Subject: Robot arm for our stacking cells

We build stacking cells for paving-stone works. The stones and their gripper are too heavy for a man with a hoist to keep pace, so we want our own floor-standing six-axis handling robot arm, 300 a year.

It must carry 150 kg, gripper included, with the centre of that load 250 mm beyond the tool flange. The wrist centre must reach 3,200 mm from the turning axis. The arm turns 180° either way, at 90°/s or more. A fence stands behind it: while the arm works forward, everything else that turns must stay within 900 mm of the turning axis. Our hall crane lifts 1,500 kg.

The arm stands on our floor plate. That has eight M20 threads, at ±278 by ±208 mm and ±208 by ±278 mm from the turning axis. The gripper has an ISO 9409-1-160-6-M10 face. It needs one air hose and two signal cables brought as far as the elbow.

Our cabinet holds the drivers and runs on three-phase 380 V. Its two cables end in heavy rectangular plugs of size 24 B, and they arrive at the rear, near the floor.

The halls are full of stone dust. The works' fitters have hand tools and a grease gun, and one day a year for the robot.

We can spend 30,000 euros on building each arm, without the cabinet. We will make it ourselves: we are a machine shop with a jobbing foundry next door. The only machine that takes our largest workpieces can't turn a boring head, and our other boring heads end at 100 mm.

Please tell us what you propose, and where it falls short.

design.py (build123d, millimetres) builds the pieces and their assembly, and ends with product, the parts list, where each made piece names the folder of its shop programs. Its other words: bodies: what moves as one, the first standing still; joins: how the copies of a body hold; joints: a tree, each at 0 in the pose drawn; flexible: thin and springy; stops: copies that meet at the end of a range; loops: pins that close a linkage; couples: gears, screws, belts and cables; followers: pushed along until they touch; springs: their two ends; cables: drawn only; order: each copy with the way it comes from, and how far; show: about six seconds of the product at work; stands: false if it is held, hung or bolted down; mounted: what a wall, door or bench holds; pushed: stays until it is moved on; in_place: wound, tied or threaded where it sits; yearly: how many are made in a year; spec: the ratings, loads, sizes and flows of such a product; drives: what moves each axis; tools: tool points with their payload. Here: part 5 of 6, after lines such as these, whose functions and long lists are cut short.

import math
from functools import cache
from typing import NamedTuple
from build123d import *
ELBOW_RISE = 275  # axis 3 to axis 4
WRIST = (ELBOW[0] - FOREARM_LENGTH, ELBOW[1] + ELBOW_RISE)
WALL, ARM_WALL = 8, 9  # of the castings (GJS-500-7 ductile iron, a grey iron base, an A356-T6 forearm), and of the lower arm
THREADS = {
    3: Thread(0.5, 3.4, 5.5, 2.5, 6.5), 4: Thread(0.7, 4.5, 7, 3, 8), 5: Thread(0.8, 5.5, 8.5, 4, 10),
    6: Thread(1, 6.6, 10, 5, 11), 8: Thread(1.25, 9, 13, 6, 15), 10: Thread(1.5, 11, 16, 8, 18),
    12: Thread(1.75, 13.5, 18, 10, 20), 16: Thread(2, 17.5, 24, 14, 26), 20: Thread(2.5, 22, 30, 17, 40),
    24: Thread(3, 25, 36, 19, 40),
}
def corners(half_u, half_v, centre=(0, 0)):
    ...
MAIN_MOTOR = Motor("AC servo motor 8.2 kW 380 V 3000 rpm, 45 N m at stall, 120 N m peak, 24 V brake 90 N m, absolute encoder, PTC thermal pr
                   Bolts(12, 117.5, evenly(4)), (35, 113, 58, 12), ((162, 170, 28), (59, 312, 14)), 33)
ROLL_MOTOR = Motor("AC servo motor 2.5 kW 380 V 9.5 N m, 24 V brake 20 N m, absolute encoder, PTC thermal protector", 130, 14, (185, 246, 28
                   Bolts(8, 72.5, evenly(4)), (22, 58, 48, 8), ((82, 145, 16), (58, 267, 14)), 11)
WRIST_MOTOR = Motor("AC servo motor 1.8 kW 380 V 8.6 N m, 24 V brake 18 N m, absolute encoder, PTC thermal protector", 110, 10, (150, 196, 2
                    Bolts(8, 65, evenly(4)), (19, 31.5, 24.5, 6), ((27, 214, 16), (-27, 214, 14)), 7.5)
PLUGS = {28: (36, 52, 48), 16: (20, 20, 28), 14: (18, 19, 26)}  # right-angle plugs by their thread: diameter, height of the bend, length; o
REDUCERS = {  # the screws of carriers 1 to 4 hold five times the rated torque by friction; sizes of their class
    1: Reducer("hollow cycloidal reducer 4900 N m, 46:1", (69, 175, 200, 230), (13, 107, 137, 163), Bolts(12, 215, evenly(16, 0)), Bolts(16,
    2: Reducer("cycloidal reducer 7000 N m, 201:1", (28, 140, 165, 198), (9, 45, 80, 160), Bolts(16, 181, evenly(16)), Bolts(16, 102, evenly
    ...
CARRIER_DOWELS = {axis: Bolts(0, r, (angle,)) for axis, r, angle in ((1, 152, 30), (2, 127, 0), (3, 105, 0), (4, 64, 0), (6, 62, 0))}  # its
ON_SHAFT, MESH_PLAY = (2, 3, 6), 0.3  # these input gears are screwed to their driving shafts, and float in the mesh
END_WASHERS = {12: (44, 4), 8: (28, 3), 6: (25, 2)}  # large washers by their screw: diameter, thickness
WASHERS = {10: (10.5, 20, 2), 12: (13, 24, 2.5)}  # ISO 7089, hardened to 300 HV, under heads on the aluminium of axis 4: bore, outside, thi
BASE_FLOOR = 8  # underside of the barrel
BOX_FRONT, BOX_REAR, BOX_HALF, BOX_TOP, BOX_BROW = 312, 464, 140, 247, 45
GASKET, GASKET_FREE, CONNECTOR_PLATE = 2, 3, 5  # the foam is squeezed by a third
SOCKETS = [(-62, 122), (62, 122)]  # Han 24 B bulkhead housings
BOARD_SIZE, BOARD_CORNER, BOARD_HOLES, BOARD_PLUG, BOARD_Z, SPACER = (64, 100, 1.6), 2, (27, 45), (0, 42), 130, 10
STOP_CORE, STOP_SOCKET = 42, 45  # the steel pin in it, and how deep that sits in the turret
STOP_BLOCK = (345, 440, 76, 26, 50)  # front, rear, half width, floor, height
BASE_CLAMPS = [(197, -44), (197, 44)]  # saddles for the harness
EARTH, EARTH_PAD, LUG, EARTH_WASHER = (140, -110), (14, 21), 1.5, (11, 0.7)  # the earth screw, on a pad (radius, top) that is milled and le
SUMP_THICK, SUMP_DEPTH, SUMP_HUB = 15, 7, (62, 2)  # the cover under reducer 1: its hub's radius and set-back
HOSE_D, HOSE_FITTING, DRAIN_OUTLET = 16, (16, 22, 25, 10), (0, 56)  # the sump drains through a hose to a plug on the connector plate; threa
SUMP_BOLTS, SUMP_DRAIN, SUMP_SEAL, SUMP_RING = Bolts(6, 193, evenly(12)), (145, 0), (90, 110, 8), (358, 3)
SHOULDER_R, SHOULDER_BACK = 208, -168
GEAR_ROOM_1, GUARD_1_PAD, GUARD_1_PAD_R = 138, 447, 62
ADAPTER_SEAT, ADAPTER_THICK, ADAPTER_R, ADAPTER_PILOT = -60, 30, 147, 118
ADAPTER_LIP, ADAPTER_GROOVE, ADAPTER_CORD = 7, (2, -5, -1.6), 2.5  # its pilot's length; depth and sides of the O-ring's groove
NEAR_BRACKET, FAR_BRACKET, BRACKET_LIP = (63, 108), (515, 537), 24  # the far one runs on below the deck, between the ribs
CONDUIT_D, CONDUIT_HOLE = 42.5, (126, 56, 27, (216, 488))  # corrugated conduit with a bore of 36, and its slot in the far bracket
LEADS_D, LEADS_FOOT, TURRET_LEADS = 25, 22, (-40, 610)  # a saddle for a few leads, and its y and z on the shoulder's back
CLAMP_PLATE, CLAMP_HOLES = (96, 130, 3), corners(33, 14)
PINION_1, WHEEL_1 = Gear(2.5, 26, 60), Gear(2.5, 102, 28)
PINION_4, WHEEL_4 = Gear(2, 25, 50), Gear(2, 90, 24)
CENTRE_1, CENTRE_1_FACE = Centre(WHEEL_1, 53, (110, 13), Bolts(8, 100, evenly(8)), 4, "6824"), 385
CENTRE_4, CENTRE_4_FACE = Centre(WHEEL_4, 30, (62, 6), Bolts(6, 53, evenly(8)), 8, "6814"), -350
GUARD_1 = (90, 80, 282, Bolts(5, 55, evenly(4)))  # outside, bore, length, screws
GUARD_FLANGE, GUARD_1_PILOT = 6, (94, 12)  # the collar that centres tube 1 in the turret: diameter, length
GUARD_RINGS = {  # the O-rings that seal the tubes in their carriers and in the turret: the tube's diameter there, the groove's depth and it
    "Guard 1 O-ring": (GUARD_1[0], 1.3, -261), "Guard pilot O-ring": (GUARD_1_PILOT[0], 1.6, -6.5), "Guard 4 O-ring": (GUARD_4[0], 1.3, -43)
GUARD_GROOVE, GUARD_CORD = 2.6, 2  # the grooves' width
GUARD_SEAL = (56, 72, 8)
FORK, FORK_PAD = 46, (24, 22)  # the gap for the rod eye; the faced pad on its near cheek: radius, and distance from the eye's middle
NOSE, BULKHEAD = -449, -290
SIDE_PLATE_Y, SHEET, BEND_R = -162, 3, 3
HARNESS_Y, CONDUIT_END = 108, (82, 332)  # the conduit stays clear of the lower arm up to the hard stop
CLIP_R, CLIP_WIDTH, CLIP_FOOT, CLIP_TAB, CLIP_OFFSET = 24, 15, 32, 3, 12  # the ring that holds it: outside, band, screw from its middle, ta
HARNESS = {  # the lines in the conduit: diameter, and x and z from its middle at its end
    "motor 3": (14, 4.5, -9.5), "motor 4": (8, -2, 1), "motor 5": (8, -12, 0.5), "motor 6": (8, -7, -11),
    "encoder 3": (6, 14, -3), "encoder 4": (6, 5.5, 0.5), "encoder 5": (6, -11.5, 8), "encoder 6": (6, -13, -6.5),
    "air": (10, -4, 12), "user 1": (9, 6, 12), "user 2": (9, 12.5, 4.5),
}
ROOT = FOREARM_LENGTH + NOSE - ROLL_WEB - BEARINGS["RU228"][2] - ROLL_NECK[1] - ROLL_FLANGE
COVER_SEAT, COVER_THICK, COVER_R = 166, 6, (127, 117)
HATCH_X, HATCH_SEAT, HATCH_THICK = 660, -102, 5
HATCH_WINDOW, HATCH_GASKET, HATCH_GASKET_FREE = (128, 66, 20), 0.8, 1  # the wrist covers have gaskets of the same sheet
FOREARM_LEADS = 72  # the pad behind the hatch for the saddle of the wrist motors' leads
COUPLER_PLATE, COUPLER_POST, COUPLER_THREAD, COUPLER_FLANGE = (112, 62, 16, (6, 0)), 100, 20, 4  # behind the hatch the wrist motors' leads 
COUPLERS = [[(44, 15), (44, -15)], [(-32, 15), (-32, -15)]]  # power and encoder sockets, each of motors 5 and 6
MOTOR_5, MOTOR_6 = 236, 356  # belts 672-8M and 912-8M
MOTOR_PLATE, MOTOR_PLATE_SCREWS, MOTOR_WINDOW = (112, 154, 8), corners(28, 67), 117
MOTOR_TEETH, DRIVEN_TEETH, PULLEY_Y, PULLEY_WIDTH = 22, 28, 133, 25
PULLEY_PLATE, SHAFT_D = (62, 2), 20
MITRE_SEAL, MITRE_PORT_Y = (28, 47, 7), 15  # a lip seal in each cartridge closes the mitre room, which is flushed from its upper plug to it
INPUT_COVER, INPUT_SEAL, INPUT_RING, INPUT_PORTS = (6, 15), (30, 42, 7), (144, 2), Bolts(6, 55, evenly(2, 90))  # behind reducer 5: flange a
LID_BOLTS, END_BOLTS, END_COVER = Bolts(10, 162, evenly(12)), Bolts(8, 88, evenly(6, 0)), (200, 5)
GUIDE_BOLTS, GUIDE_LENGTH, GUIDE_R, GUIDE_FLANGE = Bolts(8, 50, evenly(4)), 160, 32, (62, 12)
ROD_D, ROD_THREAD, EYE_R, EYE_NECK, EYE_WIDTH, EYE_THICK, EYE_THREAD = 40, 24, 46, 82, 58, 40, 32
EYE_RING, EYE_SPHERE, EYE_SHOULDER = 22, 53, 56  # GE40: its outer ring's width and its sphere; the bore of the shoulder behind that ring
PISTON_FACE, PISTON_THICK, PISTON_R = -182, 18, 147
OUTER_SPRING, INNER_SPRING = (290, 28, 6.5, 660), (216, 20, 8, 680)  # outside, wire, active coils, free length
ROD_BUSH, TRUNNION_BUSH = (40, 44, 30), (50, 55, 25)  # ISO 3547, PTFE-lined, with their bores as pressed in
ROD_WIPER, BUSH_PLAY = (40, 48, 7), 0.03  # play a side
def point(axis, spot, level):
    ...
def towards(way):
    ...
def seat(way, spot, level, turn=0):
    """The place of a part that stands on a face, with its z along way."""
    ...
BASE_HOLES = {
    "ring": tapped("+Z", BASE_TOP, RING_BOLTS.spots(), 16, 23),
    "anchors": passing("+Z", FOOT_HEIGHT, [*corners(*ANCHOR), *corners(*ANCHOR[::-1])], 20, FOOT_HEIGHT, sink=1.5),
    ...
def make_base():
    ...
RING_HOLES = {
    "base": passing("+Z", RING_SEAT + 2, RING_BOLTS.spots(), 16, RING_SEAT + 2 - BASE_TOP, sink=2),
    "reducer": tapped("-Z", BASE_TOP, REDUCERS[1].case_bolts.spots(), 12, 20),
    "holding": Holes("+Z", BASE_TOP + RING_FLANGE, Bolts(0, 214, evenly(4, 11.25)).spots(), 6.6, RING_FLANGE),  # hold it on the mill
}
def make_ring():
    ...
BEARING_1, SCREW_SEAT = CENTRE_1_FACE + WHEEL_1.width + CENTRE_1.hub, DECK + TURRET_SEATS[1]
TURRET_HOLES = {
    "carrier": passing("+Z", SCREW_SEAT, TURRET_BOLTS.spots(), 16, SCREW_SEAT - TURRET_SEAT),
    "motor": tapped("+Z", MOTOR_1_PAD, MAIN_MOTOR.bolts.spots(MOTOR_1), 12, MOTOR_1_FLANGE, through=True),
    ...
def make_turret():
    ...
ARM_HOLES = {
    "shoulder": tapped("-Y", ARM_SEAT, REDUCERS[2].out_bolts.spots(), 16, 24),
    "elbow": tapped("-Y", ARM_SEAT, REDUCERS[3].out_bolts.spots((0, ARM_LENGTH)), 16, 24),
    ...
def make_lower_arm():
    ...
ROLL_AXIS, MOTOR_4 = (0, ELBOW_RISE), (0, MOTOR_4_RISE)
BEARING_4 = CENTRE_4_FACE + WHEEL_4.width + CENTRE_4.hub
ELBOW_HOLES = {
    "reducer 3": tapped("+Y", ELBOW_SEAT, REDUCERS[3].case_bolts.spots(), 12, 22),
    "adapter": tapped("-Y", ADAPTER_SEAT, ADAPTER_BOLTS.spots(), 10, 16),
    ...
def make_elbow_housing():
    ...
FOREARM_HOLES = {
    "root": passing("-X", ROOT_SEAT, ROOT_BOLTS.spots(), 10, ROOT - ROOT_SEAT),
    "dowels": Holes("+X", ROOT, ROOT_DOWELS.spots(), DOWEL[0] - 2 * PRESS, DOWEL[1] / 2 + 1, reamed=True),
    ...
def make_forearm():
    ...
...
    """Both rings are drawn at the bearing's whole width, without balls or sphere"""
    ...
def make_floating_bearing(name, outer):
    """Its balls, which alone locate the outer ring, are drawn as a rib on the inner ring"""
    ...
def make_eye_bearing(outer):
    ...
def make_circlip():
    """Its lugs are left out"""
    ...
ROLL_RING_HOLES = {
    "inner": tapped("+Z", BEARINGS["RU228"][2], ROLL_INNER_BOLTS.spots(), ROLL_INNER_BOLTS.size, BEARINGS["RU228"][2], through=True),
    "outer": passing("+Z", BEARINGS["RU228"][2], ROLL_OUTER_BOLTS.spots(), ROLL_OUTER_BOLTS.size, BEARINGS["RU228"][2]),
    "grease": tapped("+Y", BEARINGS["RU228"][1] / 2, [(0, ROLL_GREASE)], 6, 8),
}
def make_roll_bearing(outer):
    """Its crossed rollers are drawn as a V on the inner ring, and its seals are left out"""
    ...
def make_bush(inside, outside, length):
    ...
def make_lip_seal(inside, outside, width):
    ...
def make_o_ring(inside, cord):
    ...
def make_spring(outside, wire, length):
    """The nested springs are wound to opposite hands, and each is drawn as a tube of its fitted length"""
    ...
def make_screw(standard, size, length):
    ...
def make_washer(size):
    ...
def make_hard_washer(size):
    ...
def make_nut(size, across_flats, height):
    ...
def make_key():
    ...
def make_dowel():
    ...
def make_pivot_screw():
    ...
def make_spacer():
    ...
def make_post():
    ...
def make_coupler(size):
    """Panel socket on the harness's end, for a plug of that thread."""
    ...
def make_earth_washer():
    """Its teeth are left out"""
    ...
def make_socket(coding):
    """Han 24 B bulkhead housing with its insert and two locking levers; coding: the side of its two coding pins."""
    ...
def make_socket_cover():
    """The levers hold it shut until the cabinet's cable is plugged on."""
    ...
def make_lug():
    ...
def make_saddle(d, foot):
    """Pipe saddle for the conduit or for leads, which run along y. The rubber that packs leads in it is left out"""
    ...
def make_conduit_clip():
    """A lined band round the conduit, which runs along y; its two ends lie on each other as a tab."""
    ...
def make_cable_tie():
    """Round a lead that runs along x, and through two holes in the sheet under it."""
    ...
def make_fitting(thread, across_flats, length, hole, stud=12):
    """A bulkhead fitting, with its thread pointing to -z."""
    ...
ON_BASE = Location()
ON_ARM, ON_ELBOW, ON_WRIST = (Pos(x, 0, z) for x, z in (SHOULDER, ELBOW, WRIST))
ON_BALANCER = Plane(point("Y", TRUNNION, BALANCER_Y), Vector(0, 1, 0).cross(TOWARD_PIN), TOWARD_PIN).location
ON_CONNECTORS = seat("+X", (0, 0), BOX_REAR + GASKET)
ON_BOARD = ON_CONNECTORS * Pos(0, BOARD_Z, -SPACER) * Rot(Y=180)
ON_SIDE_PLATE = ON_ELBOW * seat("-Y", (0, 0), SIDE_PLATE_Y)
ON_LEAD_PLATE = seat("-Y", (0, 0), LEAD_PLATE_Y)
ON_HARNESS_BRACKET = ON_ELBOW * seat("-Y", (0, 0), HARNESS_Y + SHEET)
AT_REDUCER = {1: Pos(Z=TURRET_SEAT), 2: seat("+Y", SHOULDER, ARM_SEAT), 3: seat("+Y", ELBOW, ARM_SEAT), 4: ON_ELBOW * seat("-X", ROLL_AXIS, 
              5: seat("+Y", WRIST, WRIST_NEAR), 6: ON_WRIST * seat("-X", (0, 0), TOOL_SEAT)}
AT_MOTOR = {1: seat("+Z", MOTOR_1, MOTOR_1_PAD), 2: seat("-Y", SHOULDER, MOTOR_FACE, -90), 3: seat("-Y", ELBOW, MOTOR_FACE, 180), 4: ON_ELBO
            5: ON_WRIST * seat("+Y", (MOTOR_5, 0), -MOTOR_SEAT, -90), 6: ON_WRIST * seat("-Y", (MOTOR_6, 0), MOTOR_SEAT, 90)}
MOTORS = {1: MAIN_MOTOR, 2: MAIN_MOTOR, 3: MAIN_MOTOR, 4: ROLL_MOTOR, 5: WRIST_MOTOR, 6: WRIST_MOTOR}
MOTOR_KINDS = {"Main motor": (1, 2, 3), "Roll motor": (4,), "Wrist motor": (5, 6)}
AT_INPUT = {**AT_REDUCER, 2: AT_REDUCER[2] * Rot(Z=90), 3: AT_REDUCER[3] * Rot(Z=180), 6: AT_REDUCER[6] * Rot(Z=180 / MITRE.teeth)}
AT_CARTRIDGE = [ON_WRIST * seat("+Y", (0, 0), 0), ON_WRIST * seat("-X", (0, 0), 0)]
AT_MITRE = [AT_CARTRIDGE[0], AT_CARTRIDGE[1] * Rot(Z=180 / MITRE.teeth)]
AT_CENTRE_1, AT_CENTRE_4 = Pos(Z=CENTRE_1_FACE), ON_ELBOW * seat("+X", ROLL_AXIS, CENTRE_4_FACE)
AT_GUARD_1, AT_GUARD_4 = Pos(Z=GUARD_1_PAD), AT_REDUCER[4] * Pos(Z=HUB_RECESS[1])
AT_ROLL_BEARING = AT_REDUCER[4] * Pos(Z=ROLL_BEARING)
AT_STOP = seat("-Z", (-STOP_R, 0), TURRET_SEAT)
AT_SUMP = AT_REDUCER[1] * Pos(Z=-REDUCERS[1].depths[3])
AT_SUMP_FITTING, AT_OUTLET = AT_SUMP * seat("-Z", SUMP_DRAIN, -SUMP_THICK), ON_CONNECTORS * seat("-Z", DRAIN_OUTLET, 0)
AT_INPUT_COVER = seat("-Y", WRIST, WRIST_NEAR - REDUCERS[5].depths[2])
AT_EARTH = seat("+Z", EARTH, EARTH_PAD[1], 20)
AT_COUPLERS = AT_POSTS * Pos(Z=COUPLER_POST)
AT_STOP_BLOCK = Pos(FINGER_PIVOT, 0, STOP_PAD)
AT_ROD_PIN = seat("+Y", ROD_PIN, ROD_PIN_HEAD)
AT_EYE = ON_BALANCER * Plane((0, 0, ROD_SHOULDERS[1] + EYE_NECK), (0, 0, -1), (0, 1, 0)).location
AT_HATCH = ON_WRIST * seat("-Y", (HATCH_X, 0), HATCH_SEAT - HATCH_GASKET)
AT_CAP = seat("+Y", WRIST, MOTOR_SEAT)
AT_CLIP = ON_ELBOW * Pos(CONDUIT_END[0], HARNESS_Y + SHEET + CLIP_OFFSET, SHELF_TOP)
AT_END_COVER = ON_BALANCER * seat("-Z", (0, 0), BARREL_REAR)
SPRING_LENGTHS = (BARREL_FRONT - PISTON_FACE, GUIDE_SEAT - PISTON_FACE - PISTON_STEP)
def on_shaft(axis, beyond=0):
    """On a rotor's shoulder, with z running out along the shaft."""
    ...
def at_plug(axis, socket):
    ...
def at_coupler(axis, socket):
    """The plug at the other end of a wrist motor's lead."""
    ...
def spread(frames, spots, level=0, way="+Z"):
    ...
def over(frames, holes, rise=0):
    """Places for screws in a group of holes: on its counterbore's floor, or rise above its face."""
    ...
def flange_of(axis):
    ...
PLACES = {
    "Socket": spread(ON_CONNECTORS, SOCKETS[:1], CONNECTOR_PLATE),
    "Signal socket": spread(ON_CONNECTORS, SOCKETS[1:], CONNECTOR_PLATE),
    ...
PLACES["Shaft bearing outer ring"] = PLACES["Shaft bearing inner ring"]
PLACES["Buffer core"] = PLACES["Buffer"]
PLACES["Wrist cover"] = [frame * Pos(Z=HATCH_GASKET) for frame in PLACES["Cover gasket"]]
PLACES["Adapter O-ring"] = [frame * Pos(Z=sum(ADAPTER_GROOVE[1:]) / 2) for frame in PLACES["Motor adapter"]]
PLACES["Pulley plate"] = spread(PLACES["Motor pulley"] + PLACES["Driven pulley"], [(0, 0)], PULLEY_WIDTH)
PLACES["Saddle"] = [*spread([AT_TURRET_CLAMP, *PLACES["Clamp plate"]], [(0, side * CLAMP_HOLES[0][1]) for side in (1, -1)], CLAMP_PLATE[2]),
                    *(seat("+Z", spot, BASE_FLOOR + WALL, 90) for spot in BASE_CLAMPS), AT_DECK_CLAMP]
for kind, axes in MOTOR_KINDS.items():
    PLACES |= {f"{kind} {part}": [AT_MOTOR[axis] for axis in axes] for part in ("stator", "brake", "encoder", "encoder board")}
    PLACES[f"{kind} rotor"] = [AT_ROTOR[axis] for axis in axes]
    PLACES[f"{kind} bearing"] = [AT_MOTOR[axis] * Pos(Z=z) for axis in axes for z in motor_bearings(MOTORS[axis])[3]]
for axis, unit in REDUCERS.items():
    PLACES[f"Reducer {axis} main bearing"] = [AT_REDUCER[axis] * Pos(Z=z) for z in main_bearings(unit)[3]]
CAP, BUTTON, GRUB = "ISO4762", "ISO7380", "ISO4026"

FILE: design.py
SCREWS = {  # standard, size, length, places
    "Ring screw": (CAP, 16, 100, over(ON_BASE, RING_HOLES["base"])),
    "Connector plate screw": (CAP, 6, 16, over(ON_BASE, BASE_HOLES["plate"], GASKET + CONNECTOR_PLATE)),
    "Base clamp screw": (CAP, 6, 10, over(ON_BASE, BASE_HOLES["clamps"], 2)),
    "Earth screw": (CAP, 6, 16, over(ON_BASE, BASE_HOLES["earth"], LUG + EARTH_WASHER[1])),
    "Sump screw": (CAP, 6, 25, over(AT_SUMP, SUMP_HOLES[0])),
    "Drain plug": (GRUB, 10, 10, [AT_OUTLET * seat("-Z", (0, 0), -12)]),
    "Socket screw": (CAP, 4, 10, over(ON_CONNECTORS, CONNECTOR_HOLES[0], 4)),
    "Board screw": (CAP, 3, 6, spread(ON_BOARD, corners(*BOARD_HOLES), BOARD_SIZE[2])),
    "Stop block screw": (CAP, 12, 55, over(AT_STOP_BLOCK, STOP_BLOCK_HOLES[0])),
    "Case 1 screw": (CAP, 12, 50, over(ON_BASE, RING_HOLES["reducer"], flange_of(1))),
    "Carrier 1 screw": (CAP, 16, 130, over(ON_BASE, TURRET_HOLES["carrier"])),
    "Centre gear 1 screw": (CAP, 8, 30, over(AT_CENTRE_1, centre_holes(CENTRE_1))),
    "Guard 1 screw": (CAP, 5, 12, over(ON_BASE, TURRET_HOLES["guard"], GUARD_FLANGE)),
    "Motor 1 screw": (CAP, 12, 40, over(ON_BASE, TURRET_HOLES["motor"], MAIN_MOTOR.flange)),
    "Pinion 1 screw": (CAP, 12, 30, [on_shaft(1, PINION_1.width + END_WASHERS[12][1])]),
    "Stop screw": (CAP, 12, 120, over(ON_BASE, TURRET_HOLES["stop"], STOP_SOCKET + STOP_SCREW_SEAT)),
    "Case 2 screw": (CAP, 16, 60, over(ON_BASE, TURRET_HOLES["reducer"], flange_of(2))),
    "Carrier 2 screw": (CAP, 16, 120, over(AT_REDUCER[2], carrier_holes(2))),
    "Adapter 2 screw": (CAP, 10, 35, over(PLACES["Motor adapter"][0], ADAPTER_HOLES[0])),
    "Motor 2 screw": (CAP, 12, 35, over(PLACES["Motor adapter"][0], ADAPTER_HOLES[1], MAIN_MOTOR.flange)),
    "Buffer 2 screw": (CAP, 10, 50, over(PLACES["Buffer"][:2], BUFFER_SCREWS[0])),
    "Holding hole plug": (GRUB, 8, 12, over(ON_BASE, TURRET_HOLES["holding"], -12)),
    "Adapter 2 plug": (GRUB, 10, 10, over(PLACES["Motor adapter"][0], PORT_HOLES)),
    "Cross plug": (GRUB, 8, 8, [place for adapter in PLACES["Motor adapter"] for holes in CROSS_HOLES for place in over(adapter, holes, -0.5)]),
    "Deck clamp screw": (CAP, 6, 10, over(ON_BASE, TURRET_HOLES["deck clamp"], 2)),
    "Turret saddle screw": (CAP, 6, 10, over(ON_BASE, TURRET_HOLES["leads"], 2)),
    "Near trunnion screw": (CAP, 8, 20, over(PLACES["Trunnion pin"][0], TRUNNION_HOLES[0])),
    "Far trunnion screw": (CAP, 8, 20, over(PLACES["Trunnion pin"][1], TRUNNION_HOLES[0])),
    "Turret clamp screw": (CAP, 6, 12, over(ON_BASE, TURRET_HOLES["clamp"], CLAMP_PLATE[2] + 2)),
    "Lead plate screw": (CAP, 10, 20, over(ON_BASE, TURRET_HOLES["lead plate"], SHEET + WASHERS[10][2])),
    "Turret grease plug": (GRUB, 10, 10, over(ON_BASE, TURRET_HOLES["grease"])),
    "Buffer 3 screw": (CAP, 10, 50, over(PLACES["Buffer"][2:], BUFFER_SCREWS[0])),
    "Arm clamp screw": (CAP, 6, 12, [place for end in ("lower", "upper") for place in over(ON_ARM, ARM_HOLES[f"{end} clamp"], CLAMP_PLATE[2] + 2)]),
    "Arm grease plug": (GRUB, 10, 10, over(ON_ARM, ARM_HOLES["grease"])),
    "Arm hole plug": (GRUB, 10, 10, over(ON_ARM, ARM_HOLES["holding"])),
    "Rod pin screw": (CAP, 12, 150, [AT_ROD_PIN * Pos(Z=ROD_PIN_SEAT)]),
    "Eye lock screw": (GRUB, 8, 16, over(AT_EYE, EYE_HOLES[1], ROD_THREAD / 2 + 16 - EYE_WIDTH / 2)),
    "Lid screw": (CAP, 10, 25, over(ON_BALANCER, LID_HOLES[0])),
    "Guide screw": (CAP, 8, 25, spread(ON_BALANCER, GUIDE_BOLTS.spots(), GUIDE_SEAT - GUIDE_FLANGE[1], "-Z")),
    "End cover screw": (CAP, 8, 16, over(ON_BALANCER, BARREL_HOLES["cover"], END_COVER[1])),
    "Case 3 screw": (CAP, 12, 50, over(ON_ELBOW, ELBOW_HOLES["reducer 3"], flange_of(3))),
    "Carrier 3 screw": (CAP, 16, 100, over(AT_REDUCER[3], carrier_holes(3))),
    "Adapter 3 screw": (CAP, 10, 35, over(PLACES["Motor adapter"][1], ADAPTER_HOLES[0])),
    "Adapter 3 plug": (GRUB, 10, 10, over(PLACES["Motor adapter"][1], PORT_HOLES)),
    "Motor 3 screw": (CAP, 12, 35, over(PLACES["Motor adapter"][1], ADAPTER_HOLES[1], MAIN_MOTOR.flange)),
    "Case 4 screw": (CAP, 8, 35, spread(AT_REDUCER[4], REDUCERS[4].case_bolts.spots(), -REDUCERS[4].depths[2], "-Z")),
    "Roll bearing screw": (CAP, 10, 70, over(AT_ROLL_BEARING, ROLL_RING_HOLES["outer"])),
    "Roll bearing plug": (GRUB, 6, 8, over(AT_ROLL_BEARING, ROLL_RING_HOLES["grease"], -0.5)),
    "Centre gear 4 screw": (CAP, 6, 30, over(AT_CENTRE_4, centre_holes(CENTRE_4))),
    "Motor 4 screw": (CAP, 8, 30, over(ON_ELBOW, ELBOW_HOLES["motor"], ROLL_MOTOR.flange)),
    "Pinion 4 screw": (CAP, 8, 20, [on_shaft(4, PINION_4.width + END_WASHERS[8][1])]),
    "Side plate screw": (BUTTON, 6, 16, over(ON_ELBOW, ELBOW_HOLES["side plate"], SHEET)),
    "Harness bracket screw": (CAP, 8, 12, over(ON_ELBOW, ELBOW_HOLES["harness bracket"], SHEET)),
    "Clip screw": (CAP, 6, 16, spread(AT_CLIP, [(-CLIP_FOOT, 0)], CLIP_TAB)),
    "Elbow grease plug": (GRUB, 10, 10, over(ON_ELBOW, ELBOW_HOLES["grease"]) + over(ON_ELBOW, ELBOW_HOLES["vent"])),
    "Fill plug": (GRUB, 8, 10, over(ON_ELBOW, ELBOW_HOLES["fill"])),
    "Carrier 4 screw": (CAP, 12, 60, over(AT_REDUCER[4], ROLL_HOLES["carrier"], WASHERS[12][2])),
    "Roll flange screw": (CAP, 10, 50, over(AT_REDUCER[4], ROLL_HOLES["bearing"], WASHERS[10][2])),
    "Guard 4 screw": (CAP, 5, 16, over(AT_REDUCER[4], ROLL_HOLES["guard"], GUARD_FLANGE)),
    "Forearm screw": (CAP, 10, 55, over(ON_WRIST, FOREARM_HOLES["root"], WASHERS[10][2])),
    "Coupler plate screw": (CAP, 6, 12, spread(AT_COUPLERS, COUPLER_POSTS, SHEET)),
    "Fork plug": (GRUB, 8, 8, over(ON_WRIST, FOREARM_HOLES["near fork"]) + over(ON_WRIST, FOREARM_HOLES["far fork"])),
    "Hatch screw": (BUTTON, 4, 10, over(AT_HATCH, HATCH_HOLES[0])),
    "Near cover screw": (BUTTON, 5, 16, over(ON_WRIST, FOREARM_HOLES["near cover"], HATCH_GASKET + COVER_THICK)),
    "Far cover screw": (BUTTON, 5, 16, over(ON_WRIST, FOREARM_HOLES["far cover"], HATCH_GASKET + COVER_THICK)),
    "Case 5 screw": (CAP, 8, 40, over(ON_WRIST, FOREARM_HOLES["reducer"], flange_of(5) + INPUT_COVER[0])),
    "Input cover plug": (GRUB, 6, 8, over(AT_INPUT_COVER, INPUT_COVER_HOLES[1])),
    "Carrier 5 screw": (CAP, 10, 60, over(AT_REDUCER[5], carrier_holes(5))),
    "Motor 5 screw": (CAP, 8, 18, spread(AT_MOTOR[5], WRIST_MOTOR.bolts.spots(), WRIST_MOTOR.flange)),
    "Motor 6 screw": (CAP, 8, 18, spread(AT_MOTOR[6], WRIST_MOTOR.bolts.spots(), WRIST_MOTOR.flange)),
    "Motor plate 5 screw": (CAP, 6, 18, over(ON_WRIST, FOREARM_HOLES["motor 5"], MOTOR_PLATE[2])),
    "Motor plate 6 screw": (CAP, 6, 18, over(ON_WRIST, FOREARM_HOLES["motor 6"], MOTOR_PLATE[2])),
    "Pulley screw": (BUTTON, 6, 16, spread(PLACES["Pulley plate"], [(0, 0)], PULLEY_PLATE[1])),
    "Bearing cap screw": (BUTTON, 5, 12, over(ON_WRIST, FOREARM_HOLES["cap"], SHEET)),
    "Side cartridge screw": (CAP, 6, 20, over(AT_CARTRIDGE[0], CARTRIDGE_HOLES[0])),
    "Front cartridge screw": (CAP, 6, 20, over(AT_CARTRIDGE[1], CARTRIDGE_HOLES[0])),
    "Mitre screw": (CAP, 6, 16, spread(PLACES["Mitre washer"], [(0, 0)], END_WASHERS[6][1])),
    "Wrist grease plug": (GRUB, 8, 10, [place for name, holes in WRIST_HOLES.items() if "grease" in name for place in over(ON_WRIST, holes, -1)]),
    "Case 6 screw": (CAP, 8, 50, over(ON_WRIST, WRIST_HOLES["reducer 6"], flange_of(6))),
    "Tool flange screw": (CAP, 10, 35, over(AT_REDUCER[6], TOOL_HOLES[0])),
    **{f"Input {axis} screw": (CAP, size, length, [AT_INPUT[axis] * Pos(Z=end + grip)]) for (axis, (_, _, end, size, grip)), length in zip(SOCKETS_ON_SHAFT.items(), (80, 80, 40))},
}
PLACES |= {name: places for name, (*_, places) in SCREWS.items()}


def copies(name, piece):
    return [place * piece for place in PLACES[name]]


def screws(name):
    return copies(name, make_screw(*SCREWS[name][:3]))


def reducer_o_ring(axis):
    return round(2 * (sealed_pilot(REDUCERS[axis]) - 2.4), 1), 3


ADAPTER_RING = (2 * (ADAPTER_PILOT - ADAPTER_GROOVE[0]), ADAPTER_CORD)  # every O-ring is squeezed by a fifth


def in_groove(sizes, level, way):
    """The place of an O-ring on the floor of its groove, in a face at that level."""
    return Pos(Z=level + way * (sizes[1] / 2 - face_groove(*sizes)[2]))


def guard_o_ring(name):
    d, depth, _ = GUARD_RINGS[name]
    return round(d - 2 * depth, 1), GUARD_CORD


def on_guard(frame, name):
    return frame * Pos(Z=GUARD_RINGS[name][2])


def motor_o_ring(motor):
    return motor.spigot[0] - 3.2, 2


if __name__ == "__main__":
    assembly = Compound(children=[
        make_base(),  # Base-1
        seat("+X", (0, 0), BOX_REAR) * make_connector_gasket(),  # Connector gasket-1
        ON_CONNECTORS * make_connector_plate(),  # Connector plate-1
        *copies("Socket", make_socket(-1)),  # Socket
        *copies("Signal socket", make_socket(1)),  # Signal socket
        *copies("Socket", make_socket_cover()),  # Socket cover
        *copies("Signal socket", make_socket_cover()),  # Signal socket cover
        *copies("Spacer", make_spacer()),  # Spacer
        ON_BOARD * make_battery_board(),  # Battery board-1
        AT_EARTH * make_lug(),  # Earth lug-1
        AT_EARTH * Pos(Z=LUG) * make_earth_washer(),  # Earth washer-1
        AT_SUMP * make_sump_cover(),  # Sump cover-1

        AT_SUMP * in_groove(SUMP_RING, 0, 1) * make_o_ring(*SUMP_RING),  # Sump O-ring-1
        AT_SUMP * Pos(Z=-SUMP_HUB[1]) * Rot(X=180) * make_lip_seal(*SUMP_SEAL),  # Sump seal-1
        AT_SUMP_FITTING * make_fitting(*HOSE_FITTING, SUMP_THICK - SUMP_DEPTH),  # Sump fitting-1
        AT_OUTLET * make_fitting(*HOSE_FITTING),  # Drain outlet-1
        ON_CONNECTORS * Pos(*DRAIN_OUTLET, CONNECTOR_PLATE) * make_nut(16, 22, 6),  # Outlet nut-1
        AT_STOP_BLOCK * make_stop_block(),  # Stop block-1
        AT_STOP_BLOCK * Pos(Z=STOP_BLOCK[3]) * make_stop_finger(),  # Stop finger-1
        AT_STOP_BLOCK * Pos(Z=STOP_BLOCK[3]) * make_pivot_screw(),  # Pivot screw-1
        make_ring(),  # Ring-1
        make_turret(),  # Turret-1
        AT_CENTRE_1 * make_centre_gear_1(),  # Centre gear 1-1
        Pos(Z=BEARING_1) * make_floating_bearing("6824", False),  # Centre bearing 1 inner ring-1
        Pos(Z=BEARING_1) * make_floating_bearing("6824", True),  # Centre bearing 1 outer ring-1
        on_shaft(1) * make_pinion_1(),  # Pinion 1-1
        on_shaft(1, PINION_1.width) * make_washer(12),  # Large washer-1
        AT_GUARD_1 * make_guard_tube_1(),  # Guard tube 1-1
        on_guard(AT_GUARD_1, "Guard 1 O-ring") * make_o_ring(*guard_o_ring("Guard 1 O-ring")),  # Guard 1 O-ring-1
        on_guard(AT_GUARD_1, "Guard pilot O-ring") * make_o_ring(*guard_o_ring("Guard pilot O-ring")),  # Guard pilot O-ring-1
        AT_STOP * make_stop_core(),  # Stop core-1
        AT_STOP * make_stop_sleeve(),  # Stop sleeve-1
        ON_LEAD_PLATE * make_lead_plate(),  # Lead plate-1
        *copies("Lead plate washer", make_hard_washer(10)),  # Lead plate washer
        *copies("Cable tie", make_cable_tie()),  # Cable tie
        seat("-Y", (0, 0), FAR_BRACKET[1] + CLAMP_PLATE[2]) * make_conduit_plate(),  # Conduit plate-1
        *copies("Motor adapter", make_motor_adapter()),  # Motor adapter
        *copies("Adapter O-ring", make_o_ring(*ADAPTER_RING)),  # Adapter O-ring
        *copies("Buffer core", make_buffer_core()),  # Buffer core
        *copies("Buffer", make_buffer()),  # Buffer
        *copies("Clamp plate", make_clamp_plate()),  # Clamp plate
        *copies("Saddle", make_saddle(CONDUIT_D, CLAMP_HOLES[0][0])),  # Saddle
        *copies("Lead saddle", make_saddle(LEADS_D, LEADS_FOOT)),  # Lead saddle
        ON_ARM * make_lower_arm(),  # Lower arm-1
        *copies("Oval plug", make_oval_plug()),  # Oval plug
        AT_ROD_PIN * make_rod_pin(),  # Rod pin-1
        ON_BALANCER * make_barrel(),  # Barrel-1
        ON_BALANCER * make_barrel_lid(),  # Barrel lid-1
        AT_END_COVER * make_end_cover(),  # End cover-1
        ON_BALANCER * make_rod_guide(),  # Rod guide-1
        *copies("Rod bush", make_bush(*ROD_BUSH)),  # Rod bush
        ON_BALANCER * Pos(Z=LID_FACE - WIPER) * make_lip_seal(*ROD_WIPER),  # Wiper-1
        *copies("Trunnion bush", make_bush(*TRUNNION_BUSH)),  # Trunnion bush
        *copies("Trunnion pin", make_trunnion_pin()),  # Trunnion pin
        ON_BALANCER * make_pull_rod(),  # Pull rod-1
        ON_BALANCER * make_piston(),  # Piston-1
        ON_BALANCER * seat("-Z", (0, 0), PISTON_BACK) * make_nut(ROD_THREAD, 36, 24),  # Piston nut-1
        ON_BALANCER * Pos(Z=PISTON_FACE) * make_spring(*OUTER_SPRING[:2], SPRING_LENGTHS[0]),  # Outer spring-1
        ON_BALANCER * Pos(Z=PISTON_FACE + PISTON_STEP) * make_spring(*INNER_SPRING[:2], SPRING_LENGTHS[1]),  # Inner spring-1
        AT_EYE * make_rod_eye(),  # Rod eye-1
        AT_EYE * make_eye_bearing(False),  # Eye bearing inner ring-1
        AT_EYE * make_eye_bearing(True),  # Eye bearing outer ring-1
        AT_EYE * Pos(Z=EYE_RING / 2) * make_circlip(),  # Eye circlip-1
        AT_EYE * Pos(Z=-FORK_PAD[1]) * make_eye_spacer(),  # Eye spacer-1
        ON_ELBOW * make_elbow_housing(),  # Elbow housing-1
        AT_CENTRE_4 * make_centre_gear_4(),  # Centre gear 4-1
        ON_ELBOW * seat("+X", ROLL_AXIS, BEARING_4) * make_floating_bearing("6814", False),  # Centre bearing 4 inner ring-1
        ON_ELBOW * seat("+X", ROLL_AXIS, BEARING_4) * make_floating_bearing("6814", True),  # Centre bearing 4 outer ring-1
        on_shaft(4) * make_pinion_4(),  # Pinion 4-1
        on_shaft(4, PINION_4.width) * make_washer(8),  # Pinion washer-1
        ON_ELBOW * seat("+X", ROLL_AXIS, BULKHEAD - GUARD_SEAL[2]) * make_lip_seal(*GUARD_SEAL),  # Guard seal-1
        ON_SIDE_PLATE * make_side_plate(),  # Side plate-1
        *copies("Fitting", make_fitting(16, 26, 42, 10.5)),  # Fitting
        *copies("Fitting nut", make_nut(16, 22, 6)),  # Fitting nut
        ON_HARNESS_BRACKET * make_harness_bracket(),  # Harness bracket-1
        AT_CLIP * make_conduit_clip(),  # Conduit clip-1
        AT_CLIP * seat("-Z", (-CLIP_FOOT, 0), -SHEET) * make_nut(6, 10, 5.2),  # Clip nut-1
        AT_REDUCER[4] * make_roll_housing(),  # Roll housing-1
        AT_ROLL_BEARING * make_roll_bearing(False),  # Roll bearing inner ring-1
        AT_ROLL_BEARING * make_roll_bearing(True),  # Roll bearing outer ring-1
        AT_REDUCER[4] * make_roll_flange(),  # Roll flange-1
        *copies("Carrier 4 washer", make_hard_washer(12)),  # Carrier 4 washer
        *copies("Roll flange washer", make_hard_washer(10)),  # Roll flange washer
        *copies("Forearm washer", make_hard_washer(10)),  # Forearm washer
        *copies("Dowel", make_dowel()),  # Dowel
        *copies("Carrier dowel", make_dowel()),  # Carrier dowel
        AT_GUARD_4 * make_guard_tube_4(),  # Guard tube 4-1
        on_guard(AT_GUARD_4, "Guard 4 O-ring") * make_o_ring(*guard_o_ring("Guard 4 O-ring")),  # Guard 4 O-ring-1
        ON_WRIST * make_forearm(),  # Forearm-1
        AT_HATCH * Pos(Z=-HATCH_GASKET) * make_hatch_gasket(),  # Hatch gasket-1
        AT_HATCH * make_hatch(),  # Hatch-1
        *copies("Coupler post", make_post()),  # Coupler post
        AT_COUPLERS * make_coupler_plate(),  # Coupler plate-1
        *copies("Power coupler", make_coupler(WRIST_MOTOR.sockets[0][2])),  # Power coupler
        *copies("Signal coupler", make_coupler(WRIST_MOTOR.sockets[1][2])),  # Signal coupler
        *copies("Coupler nut", make_nut(COUPLER_THREAD, 24, 4)),  # Coupler nut
        AT_INPUT_COVER * make_input_cover(),  # Input cover-1
        AT_INPUT_COVER * in_groove(INPUT_RING, INPUT_COVER_RECESS, -1) * make_o_ring(*INPUT_RING),  # Input cover O-ring-1
        AT_INPUT_COVER * Pos(Z=INPUT_COVER[1] - INPUT_SEAL[2]) * make_lip_seal(*INPUT_SEAL),  # Input seal-1
        *copies("Cover gasket", make_cover_gasket()),  # Cover gasket
        *copies("Wrist cover", make_wrist_cover()),  # Wrist cover
        *copies("Motor plate", make_motor_plate()),  # Motor plate
        *copies("Motor pulley", make_motor_pulley()),  # Motor pulley
        *copies("Driven pulley", make_driven_pulley()),  # Driven pulley
        *copies("Pulley plate", make_pulley_plate()),  # Pulley plate
        PLACES["Driven pulley"][0] * Pos(Z=(PULLEY_WIDTH + PULLEY_FLANGE) / 2) * make_belt(MOTOR_5),  # Belt 5-1
        PLACES["Driven pulley"][1] * Pos(Z=(PULLEY_WIDTH + PULLEY_FLANGE) / 2) * make_belt(MOTOR_6),  # Belt 6-1
        seat("+Y", WRIST, SUPPORT_BEARING) * make_bearing_ring("6014", False),  # Support bearing inner ring-1
        seat("+Y", WRIST, SUPPORT_BEARING) * make_bearing_ring("6014", True),  # Support bearing outer ring-1
        AT_CAP * make_bearing_cap(),  # Bearing cap-1
        ON_WRIST * make_wrist_body(),  # Wrist body-1
        *copies("Cartridge", make_cartridge()),  # Cartridge
        *copies("Shaft bearing inner ring", make_bearing_ring("6204", False)),  # Shaft bearing inner ring
        *copies("Shaft bearing outer ring", make_bearing_ring("6204", True)),  # Shaft bearing outer ring
        *copies("Mitre shaft", make_mitre_shaft()),  # Mitre shaft
        *copies("Bearing sleeve", make_bearing_sleeve()),  # Bearing sleeve
        *copies("Mitre gear", make_mitre_gear()),  # Mitre gear
        *copies("Mitre seal", make_lip_seal(*MITRE_SEAL)),  # Mitre seal
        *copies("Mitre washer", make_washer(6)),  # Mitre washer
        *copies("Key", make_key()),  # Key
        AT_REDUCER[6] * make_tool_flange(),  # Tool flange-1
        *copies("Power plug", make_plug(28)),  # Power plug
        *copies("Small power plug", make_plug(16)),  # Small power plug
        *copies("Small plug", make_plug(14)),  # Small plug
        *copies("Main motor O-ring", make_o_ring(*motor_o_ring(MAIN_MOTOR))),  # Main motor O-ring
        AT_MOTOR[4] * Pos(Z=-2.6) * make_o_ring(*motor_o_ring(ROLL_MOTOR)),  # Roll motor O-ring-1
        *copies("Main motor stator", make_motor_stator(MAIN_MOTOR)),  # Main motor stator
        *copies("Main motor rotor", make_motor_rotor(MAIN_MOTOR)),  # Main motor rotor
        *copies("Main motor bearing", make_motor_bearing(MAIN_MOTOR)),  # Main motor bearing
        *copies("Main motor brake", make_motor_brake(MAIN_MOTOR)),  # Main motor brake
        *copies("Main motor encoder", make_motor_encoder(MAIN_MOTOR)),  # Main motor encoder
        *copies("Main motor encoder board", make_encoder_board(MAIN_MOTOR)),  # Main motor encoder board
        *copies("Roll motor stator", make_motor_stator(ROLL_MOTOR)),  # Roll motor stator
        *copies("Roll motor rotor", make_motor_rotor(ROLL_MOTOR)),  # Roll motor rotor
        *copies("Roll motor bearing", make_motor_bearing(ROLL_MOTOR)),  # Roll motor bearing
        *copies("Roll motor brake", make_motor_brake(ROLL_MOTOR)),  # Roll motor brake
        *copies("Roll motor encoder", make_motor_encoder(ROLL_MOTOR)),  # Roll motor encoder
        *copies("Roll motor encoder board", make_encoder_board(ROLL_MOTOR)),  # Roll motor encoder board
        *copies("Wrist motor stator", make_motor_stator(WRIST_MOTOR)),  # Wrist motor stator
        *copies("Wrist motor rotor", make_motor_rotor(WRIST_MOTOR)),  # Wrist motor rotor
        *copies("Wrist motor bearing", make_motor_bearing(WRIST_MOTOR)),  # Wrist motor bearing
        *copies("Wrist motor brake", make_motor_brake(WRIST_MOTOR)),  # Wrist motor brake
        *copies("Wrist motor encoder", make_motor_encoder(WRIST_MOTOR)),  # Wrist motor encoder
        *copies("Wrist motor encoder board", make_encoder_board(WRIST_MOTOR)),  # Wrist motor encoder board
        AT_REDUCER[1] * make_reducer_case(1),  # Reducer 1 case-1
        AT_REDUCER[1] * make_reducer_carrier(1),  # Reducer 1 carrier-1
        AT_INPUT[1] * make_reducer_input(1),  # Reducer 1 input-1
        *copies("Reducer 1 main bearing", make_main_bearing(1)),  # Reducer 1 main bearing
        AT_REDUCER[1] * make_output_seal(1),  # Reducer 1 seal-1
        AT_REDUCER[1] * Pos(Z=-REDUCERS[1].o_ring) * make_o_ring(*reducer_o_ring(1)),  # Reducer 1 O-ring-1
        AT_REDUCER[2] * make_reducer_case(2),  # Reducer 2 case-1
        AT_REDUCER[2] * make_reducer_carrier(2),  # Reducer 2 carrier-1
        AT_INPUT[2] * make_reducer_input(2),  # Reducer 2 input-1
        *copies("Reducer 2 main bearing", make_main_bearing(2)),  # Reducer 2 main bearing
        AT_REDUCER[2] * make_output_seal(2),  # Reducer 2 seal-1
        AT_REDUCER[2] * Pos(Z=-REDUCERS[2].o_ring) * make_o_ring(*reducer_o_ring(2)),  # Reducer 2 O-ring-1
        AT_REDUCER[3] * make_reducer_case(3),  # Reducer 3 case-1
        AT_REDUCER[3] * make_reducer_carrier(3),  # Reducer 3 carrier-1
        AT_INPUT[3] * make_reducer_input(3),  # Reducer 3 input-1
        *copies("Reducer 3 main bearing", make_main_bearing(3)),  # Reducer 3 main bearing
        AT_REDUCER[3] * make_output_seal(3),  # Reducer 3 seal-1
        AT_REDUCER[3] * Pos(Z=-REDUCERS[3].o_ring) * make_o_ring(*reducer_o_ring(3)),  # Reducer 3 O-ring-1
        AT_REDUCER[4] * make_reducer_case(4),  # Reducer 4 case-1
        AT_REDUCER[4] * make_reducer_carrier(4),  # Reducer 4 carrier-1
        AT_INPUT[4] * make_reducer_input(4),  # Reducer 4 input-1
        AT_REDUCER[4] * make_output_seal(4),  # Reducer 4 seal-1
        AT_REDUCER[4] * Pos(Z=-REDUCERS[4].o_ring) * make_o_ring(*reducer_o_ring(4)),  # Reducer 4 O-ring-1
        AT_REDUCER[5] * make_reducer_case(5),  # Reducer 5 case-1
        AT_REDUCER[5] * make_reducer_carrier(5),  # Reducer 5 carrier-1
        AT_INPUT[5] * make_reducer_input(5),  # Reducer 5 input-1
        *copies("Reducer 5 main bearing", make_main_bearing(5)),  # Reducer 5 main bearing
        AT_REDUCER[5] * make_output_seal(5),  # Reducer 5 seal-1
        AT_REDUCER[5] * Pos(Z=-REDUCERS[5].o_ring) * make_o_ring(*reducer_o_ring(5)),  # Reducer 5 O-ring-1
        AT_REDUCER[6] * make_reducer_case(6),  # Reducer 6 case-1
        AT_REDUCER[6] * make_reducer_carrier(6),  # Reducer 6 carrier-1
        AT_INPUT[6] * make_reducer_input(6),  # Reducer 6 input-1
        *copies("Reducer 6 main bearing", make_main_bearing(6)),  # Reducer 6 main bearing
        AT_REDUCER[6] * make_output_seal(6),  # Reducer 6 seal-1
        AT_REDUCER[6] * Pos(Z=-REDUCERS[6].o_ring) * make_o_ring(*reducer_o_ring(6)),  # Reducer 6 O-ring-1
        *screws("Ring screw"),  # Ring screw
        *screws("Connector plate screw"),  # Connector plate screw
        *screws("Base clamp screw"),  # Base clamp screw
        *screws("Earth screw"),  # Earth screw
        *screws("Sump screw"),  # Sump screw
        *screws("Drain plug"),  # Drain plug
        *screws("Socket screw"),  # Socket screw
        *screws("Board screw"),  # Board screw
        *screws("Stop block screw"),  # Stop block screw
        *screws("Case 1 screw"),  # Case 1 screw
        *screws("Carrier 1 screw"),  # Carrier 1 screw
        *screws("Centre gear 1 screw"),  # Centre gear 1 screw
        *screws("Guard 1 screw"),  # Guard 1 screw
        *screws("Motor 1 screw"),  # Motor 1 screw
        *screws("Pinion 1 screw"),  # Pinion 1 screw
        *screws("Stop screw"),  # Stop screw
        *screws("Case 2 screw"),  # Case 2 screw
        *screws("Carrier 2 screw"),  # Carrier 2 screw
        *screws("Adapter 2 screw"),  # Adapter 2 screw
        *screws("Motor 2 screw"),  # Motor 2 screw
        *screws("Buffer 2 screw"),  # Buffer 2 screw
        *screws("Holding hole plug"),  # Holding hole plug
        *screws("Adapter 2 plug"),  # Adapter 2 plug
        *screws("Cross plug"),  # Cross plug
        *screws("Deck clamp screw"),  # Deck clamp screw
        *screws("Turret saddle screw"),  # Turret saddle screw
        *screws("Near trunnion screw"),  # Near trunnion screw
        *screws("Far trunnion screw"),  # Far trunnion screw
        *screws("Turret clamp screw"),  # Turret clamp screw
        *screws("Lead plate screw"),  # Lead plate screw
        *screws("Turret grease plug"),  # Turret grease plug
        *screws("Buffer 3 screw"),  # Buffer 3 screw
        *screws("Arm clamp screw"),  # Arm clamp screw
        *screws("Arm grease plug"),  # Arm grease plug
        *screws("Arm hole plug"),  # Arm hole plug
        *screws("Rod pin screw"),  # Rod pin screw
        *screws("Eye lock screw"),  # Eye lock screw
        *screws("Lid screw"),  # Lid screw
        *screws("Guide screw"),  # Guide screw
        *screws("End cover screw"),  # End cover screw
        *screws("Case 3 screw"),  # Case 3 screw
        *screws("Carrier 3 screw"),  # Carrier 3 screw
        *screws("Adapter 3 screw"),  # Adapter 3 screw
        *screws("Adapter 3 plug"),  # Adapter 3 plug
        *screws("Motor 3 screw"),  # Motor 3 screw
        *screws("Case 4 screw"),  # Case 4 screw
        *screws("Roll bearing screw"),  # Roll bearing screw
        *screws("Roll bearing plug"),  # Roll bearing plug
        *screws("Centre gear 4 screw"),  # Centre gear 4 screw
        *screws("Motor 4 screw"),  # Motor 4 screw
        *screws("Pinion 4 screw"),  # Pinion 4 screw
        *screws("Side plate screw"),  # Side plate screw
        *screws("Harness bracket screw"),  # Harness bracket screw
        *screws("Clip screw"),  # Clip screw
        *screws("Elbow grease plug"),  # Elbow grease plug
        *screws("Fill plug"),  # Fill plug
        *screws("Carrier 4 screw"),  # Carrier 4 screw
        *screws("Roll flange screw"),  # Roll flange screw
        *screws("Guard 4 screw"),  # Guard 4 screw
        *screws("Forearm screw"),  # Forearm screw
        *screws("Coupler plate screw"),  # Coupler plate screw
        *screws("Fork plug"),  # Fork plug
        *screws("Input cover plug"),  # Input cover plug
        *screws("Hatch screw"),  # Hatch screw
        *screws("Near cover screw"),  # Near cover screw
        *screws("Far cover screw"),  # Far cover screw
        *screws("Case 5 screw"),  # Case 5 screw
        *screws("Carrier 5 screw"),  # Carrier 5 screw
        *screws("Motor 5 screw"),  # Motor 5 screw
        *screws("Motor 6 screw"),  # Motor 6 screw
        *screws("Motor plate 5 screw"),  # Motor plate 5 screw
        *screws("Motor plate 6 screw"),  # Motor plate 6 screw
        *screws("Pulley screw"),  # Pulley screw
        *screws("Bearing cap screw"),  # Bearing cap screw
        *screws("Side cartridge screw"),  # Side cartridge screw
        *screws("Front cartridge screw"),  # Front cartridge screw
        *screws("Mitre screw"),  # Mitre screw
        *screws("Wrist grease plug"),  # Wrist grease plug
        *screws("Case 6 screw"),  # Case 6 screw
        *screws("Tool flange screw"),  # Tool flange screw
        *screws("Input 2 screw"),  # Input 2 screw
        *screws("Input 3 screw"),  # Input 3 screw
        *screws("Input 6 screw"),  # Input 6 screw
    ])


# ================================================================ Product
def every(*names):
    """Copies by name; a piece's name stands for all of its copies."""
    return [copy for name in names for copy in ([name] if name.rpartition("-")[2].isdigit() and "-" in name else [f"{name}-{k + 1}" for k in range(len(PLACES.get(name, [0])))])]


def motor_copies(axis):
    """The copies of one motor: what stands still, and the rotor."""
    kind, k = next((kind, axes.index(axis) + 1) for kind, axes in MOTOR_KINDS.items() if axis in axes)
    fixed = [f"{kind} {part}-{k}" for part in ("stator", "brake", "encoder", "encoder board")] + [f"{kind} bearing-{2 * k - 1}", f"{kind} bearing-{2 * k}"]
    return fixed, f"{kind} rotor-{k}"


def stator(axis):
    return motor_copies(axis)[0]


def rotor(axis):
    return motor_copies(axis)[1]


def case(axis):
    return every(f"Reducer {axis} case", f"Reducer {axis} main bearing", f"Reducer {axis} seal")


def made(name, material, finish, **more):
    return {name: {"folder": name.lower().replace(" ", "_"), "material": material, "finish": finish, **more}}


def female(*groups, pitch=None):
    return [{"male": False, "d": holes.thread, "pitch": pitch or THREADS[holes.thread].pitch, "from": point(holes.way, spot, holes.level),
             "to": point(holes.way, spot, holes.level) - towards(holes.way) * holes.thread_depth} for holes in groups for spot in holes.spots]


def thread(male, d, pitch, start, end):
    return {"male": male, "d": d, "pitch": pitch, "from": [0, 0, start], "to": [0, 0, end]}


def bought(name, finish, material, grams, threads=()):
    return {"bought": name, "finish": finish, "material": material, "grams": round(grams, 1), **({"threads": list(threads)} if threads else {})}


def motor_pieces(kind, motor):
    power, signal = (female(socket, pitch=1) for socket in motor_sockets(motor))
    boxed = motor is not WRIST_MOTOR
    parts = {"stator": (DARK, "steel", 0.58, power * boxed), "rotor": ("steel", "steel", 0.22, female(motor_shaft_hole(motor))), "bearing": ("steel", "steel", 0.012, ()),
             "brake": (DARK, "steel", 0.15, ()), "encoder": (DARK, "aluminium", 0.025, signal + power * (not boxed)), "encoder board": ("green plastic", "FR4", 0.001, ())}
    return {f"{kind} {part}": bought(motor.name, finish, material, 1000 * motor.kg * share, threads) for part, (finish, material, share, threads) in parts.items()}


def reducer_pieces(axis):
    unit, finish = REDUCERS[axis], "blackened steel" if axis == 6 else "steel"
    parts = {"case": (finish, "steel", 0.34 if unit.borne else 0.4, female(CASE_HOLES[axis]) if axis in CASE_HOLES else ()),
             "carrier": ("steel", "steel", 0.54, () if unit.grip else female(carrier_holes(axis))), "main bearing": ("steel", "steel", 0.03, ()),
             "input": ("steel", "steel", 0.058 if axis in (1, 4) else 0.03, female(INPUT_HOLES[axis]) if axis in INPUT_HOLES else ()), "seal": ("black rubber", "rubber FKM", 0.00016 * unit.radii[1] / unit.kg, ())}
    pieces = {f"Reducer {axis} {part}": bought(unit.name, look, material, 1000 * unit.kg * share, threads) for part, (look, material, share, threads) in parts.items() if unit.borne or part != "main bearing"}
    return pieces | {f"Reducer {axis} O-ring": {"bought": "ORING {:g}x{:g}".format(*reducer_o_ring(axis))}}


def bearing_pieces(name, kind, grams, threads=((), ())):
    return {f"{name} {side} ring": bought(kind, "steel", "steel", grams * share, holes) for side, share, holes in zip(("inner", "outer"), (0.35, 0.65), threads)}


def socket_pieces(name, insert):
    kind = f"heavy-duty connector Han 24 B, bulkhead housing with cover and {insert}"
    return {name: bought(kind, "#b8bcc0 paint", "aluminium", 420), f"{name} cover": bought(kind, "#c4c7ca plastic", "PC", 45)}


def put(names, way, travel, **more):
    return {"put": every(*([names] if isinstance(names, str) else names)), "from": towards(way) if isinstance(way, str) else way, "travel": travel, **more}


def first(*names):
    return {"put": every(*names)}


def fasten(name, way, travel=0):
    return put(name, way, travel or SCREWS[name.rpartition("-")[0] or name][2] + 10)


def group(name, steps):
    return {"group": name, "steps": steps}


def fit(name, way, travel):
    return {"put": [f"@{name}"], "from": towards(way) if isinstance(way, str) else way, "travel": travel}


def reducer_steps(axis, way):
    dowels = [put(carrier_dowel(axis), outward(AT_REDUCER[axis]), 20)] if axis in CARRIER_DOWELS else []
    return [first(*case(axis), f"Reducer {axis} carrier", *[f"Reducer {axis} input"] * (axis not in ON_SHAFT)), put(f"Reducer {axis} O-ring", way, REDUCERS[axis].depths[3] + 60), *dowels]


def carrier_dowel(axis):
    return f"Carrier dowel-{list(CARRIER_DOWELS).index(axis) + 1}"


def input_steps(axis, way):
    return [put(f"Reducer {axis} input", way, 70), fasten(f"Input {axis} screw", way, 170)]


def motor_steps(axis):
    """A motor with its plugs screwed on."""
    plugs = [f"Power plug-{axis}" if axis < 4 else f"Small power plug-{axis - 3}", f"Small plug-{axis}"]
    return [first(*stator(axis), rotor(axis)), *(put(plug, outward(at_plug(axis, k)), 12) for k, plug in enumerate(plugs))]


def outward(place, axis=(0, 0, 1)):
    return (place * Pos(*axis)).position - place.position


def cartridge_steps(k, out):
    """A mitre shaft in its two bearings and its seal, with the gear on it."""
    axis, side = towards(out), outward(AT_MITRE[k - 1], (1, 0, 0))
    rings = [[f"Shaft bearing {ring} ring-{n}" for ring in ("inner", "outer")] for n in (2 * k - 1, 2 * k)]
    return [first(f"Mitre shaft-{k}"), put(rings[0], axis, 120), put(f"Bearing sleeve-{k}", axis, 100), put(f"Cartridge-{k}", axis, 120), put(rings[1], axis, 60),
            put(f"Mitre seal-{k}", -axis, 50), put([f"Key-{2 * k - 1}", f"Key-{2 * k}"], side, 15), put(f"Mitre gear-{k}", -axis, 40), put(f"Mitre washer-{k}", -axis, 20), fasten(f"Mitre screw-{k}", -axis)]


def adapter_steps(axis):
    k = axis - 1
    crossing = [put(f"Cross plug-{n}", outward(PLACES["Cross plug"][n - 1]), 18) for n in (2 * k - 1, 2 * k)]
    return [first(f"Motor adapter-{k}"), put(f"Adapter O-ring-{k}", "+Y", 15), fasten(f"Adapter {axis} plug", "-Y"), *crossing]


def wrist_motor_steps(axis, out):
    k, back = axis - 4, -towards(out)
    return [*motor_steps(axis), put(f"Motor plate-{k}", out, 50), fasten(f"Motor {axis} screw", back, 240), put(f"Motor pulley-{k}", out, 40)]


def belt_steps(axis, out):
    """The driven pulley, the belt from the side, and the two plates that keep them on."""
    k = axis - 4
    return [put(f"Driven pulley-{k}", out, 50), put(f"Belt {axis}", out, 50), put([f"Pulley plate-{k}", f"Pulley plate-{k + 2}"], out, 20),
            put([f"Pulley screw-{k}", f"Pulley screw-{k + 2}"], out, 26)]


def hinge(name, on, moves, at, axis, limits=None):
    return {"name": name, "type": "hinge", "on": on, "moves": moves, "at": at, "axis": axis, **({"range": limits} if limits else {})}


def spindle(name, on, place):
    return hinge(name, on, name, place.position, outward(place))


def geared(axis, follower, sign):
    return {"follows": follower, "drive": f"axis {axis}", "ratio": sign * REDUCERS[axis].ratio, "between": every(f"Reducer {axis} input", f"Reducer {axis} carrier"), "unit": True}


def drive(axis, rated, peak, speed, **more):
    return {"joint": f"axis {axis}", "by": [stator(axis)[0], rotor(axis)], "rated": rated, "peak": peak, "speed": speed, "brake": True, **more}


def way_point(body, frame, at, heading):
    return [body, (frame * Pos(*at)).position, outward(frame, heading).normalized()]


def into_plug(body, axis, socket):
    _, height, length = PLUGS[MOTORS[axis].sockets[socket][2]]
    return way_point(body, at_plug(axis, socket), (length, 0, height), (-1, 0, 0))


def cable(d, *through, finish="black rubber"):
    return {"d": d, "finish": finish, "through": list(through)}

def in_base_saddle(clamp, dy=0, dz=0, ahead=0):
    return way_point("base", ON_BASE, (BASE_CLAMPS[clamp][0] + ahead, BASE_CLAMPS[clamp][1] + dy, BASE_FLOOR + WALL + CONDUIT_D / 2 + 0.2 + dz), (-1, 0, 0))


def up_guard_1(x, y, top=GUARD_1_PAD + 10):
    return [way_point("base", ON_BASE, (x, y, GUARD_1_PAD - GUARD_1[2] + 5), (0, 0, 1)), way_point("turret", ON_BASE, (x, y, top), (0, 0, 1))]


def up_axis_1(x, y, socket, z, dy, dz):
    """From a socket, under a saddle in the base and up the guard tube."""
    return [way_point("base", ON_BASE, (BOX_REAR - 11, SOCKETS[socket][0], z), (-1, 0, 0)), in_base_saddle(0, dy, dz), *up_guard_1(x, y)]


def at_turret(at, heading):
    return way_point("turret", ON_BASE, at, heading)


def up_shoulder(dx, dy):
    """Under the saddle on the shoulder's back, which takes the twist of axis 1 off the plugs."""
    return at_turret((SHOULDER_BACK + LEADS_D / 2 + dx, TURRET_LEADS[0] + dy, TURRET_LEADS[1]), (0, 0, 1))


def at_arm(at, heading):
    return way_point("lower arm", ON_ARM, at, heading)


def at_elbow(at, heading):
    return way_point("elbow", ON_ELBOW, at, heading)


def at_forearm(at, heading):
    return way_point("forearm", ON_WRIST, at, heading)


def harness(line, *through, **more):
    """One of the conduit's lines, on from its end."""
    d, dx, dz = HARNESS[line]
    return cable(d, at_elbow((CONDUIT_END[0] + dx, HARNESS_Y - 9, CONDUIT_END[1] + dz), (0, -1, 0)), at_elbow((CONDUIT_END[0] + dx, HARNESS_Y - 20, CONDUIT_END[1] + dz), (0, -1, 0)), *through, **more)


def to_conduit(line, socket, z):
    """The same line in the base, from its socket to the conduit's mouth."""
    d, dy, dz = HARNESS[line]
    return cable(d, way_point("base", ON_BASE, (BOX_REAR - 11, SOCKETS[socket][0], z), (-1, 0, 0)), *(in_base_saddle(1, dy, dz, ahead) for ahead in (50, 20)))


def through_axis_4(axis, socket):
    """Under motor 4, through the guard tube and under the saddle, to a coupler behind the hatch."""
    (x, at), y, z = COUPLERS[socket][axis - 5], 10 - 20 * socket, 10 if axis == 5 else -10
    loop = [at_forearm((HATCH_X - 48, 35, 3.5 * z), (0, -0.5, z / 10)), at_forearm((HATCH_X, 22, 5 * z), (1, 0, 0))] * (x > 0)
    return harness(f"{('motor', 'encoder')[socket]} {axis}", at_elbow((-10, 45 + y, 290 + z), (-1, 0, -0.1)), at_elbow((-150, 36 + y, ELBOW_RISE + z), (-1, -0.1, 0)),
                   at_elbow((BULKHEAD + 10, y, ELBOW_RISE + z), (-1, 0, 0)), at_forearm((ROOT - 20, y, z), (-1, 0, 0)), at_forearm((HATCH_X, FOREARM_LEADS - LEADS_D / 2 + y / 2, z / 2), (-1, 0, 0)),
                   *loop, way_point("forearm", AT_COUPLERS, (x, at, -12), (0, 0, 1)))


def wrist_lead(axis, socket, *through):
    """From its coupler to a wrist motor. It is plugged to the motor on the bench, and goes in and out with it."""
    _, height, length = PLUGS[MOTORS[axis].sockets[socket][2]]
    over_plug = [way_point("forearm", at_coupler(axis, 1), (10, 0, 34), (1, 0, 0))] * (socket == 0)
    return cable(HARNESS[f"{('motor', 'encoder')[socket]} {axis}"][0], way_point("forearm", at_coupler(axis, socket), (length, 0, height), (1, 0, 0)), *over_plug, *through, into_plug("forearm", axis, socket))
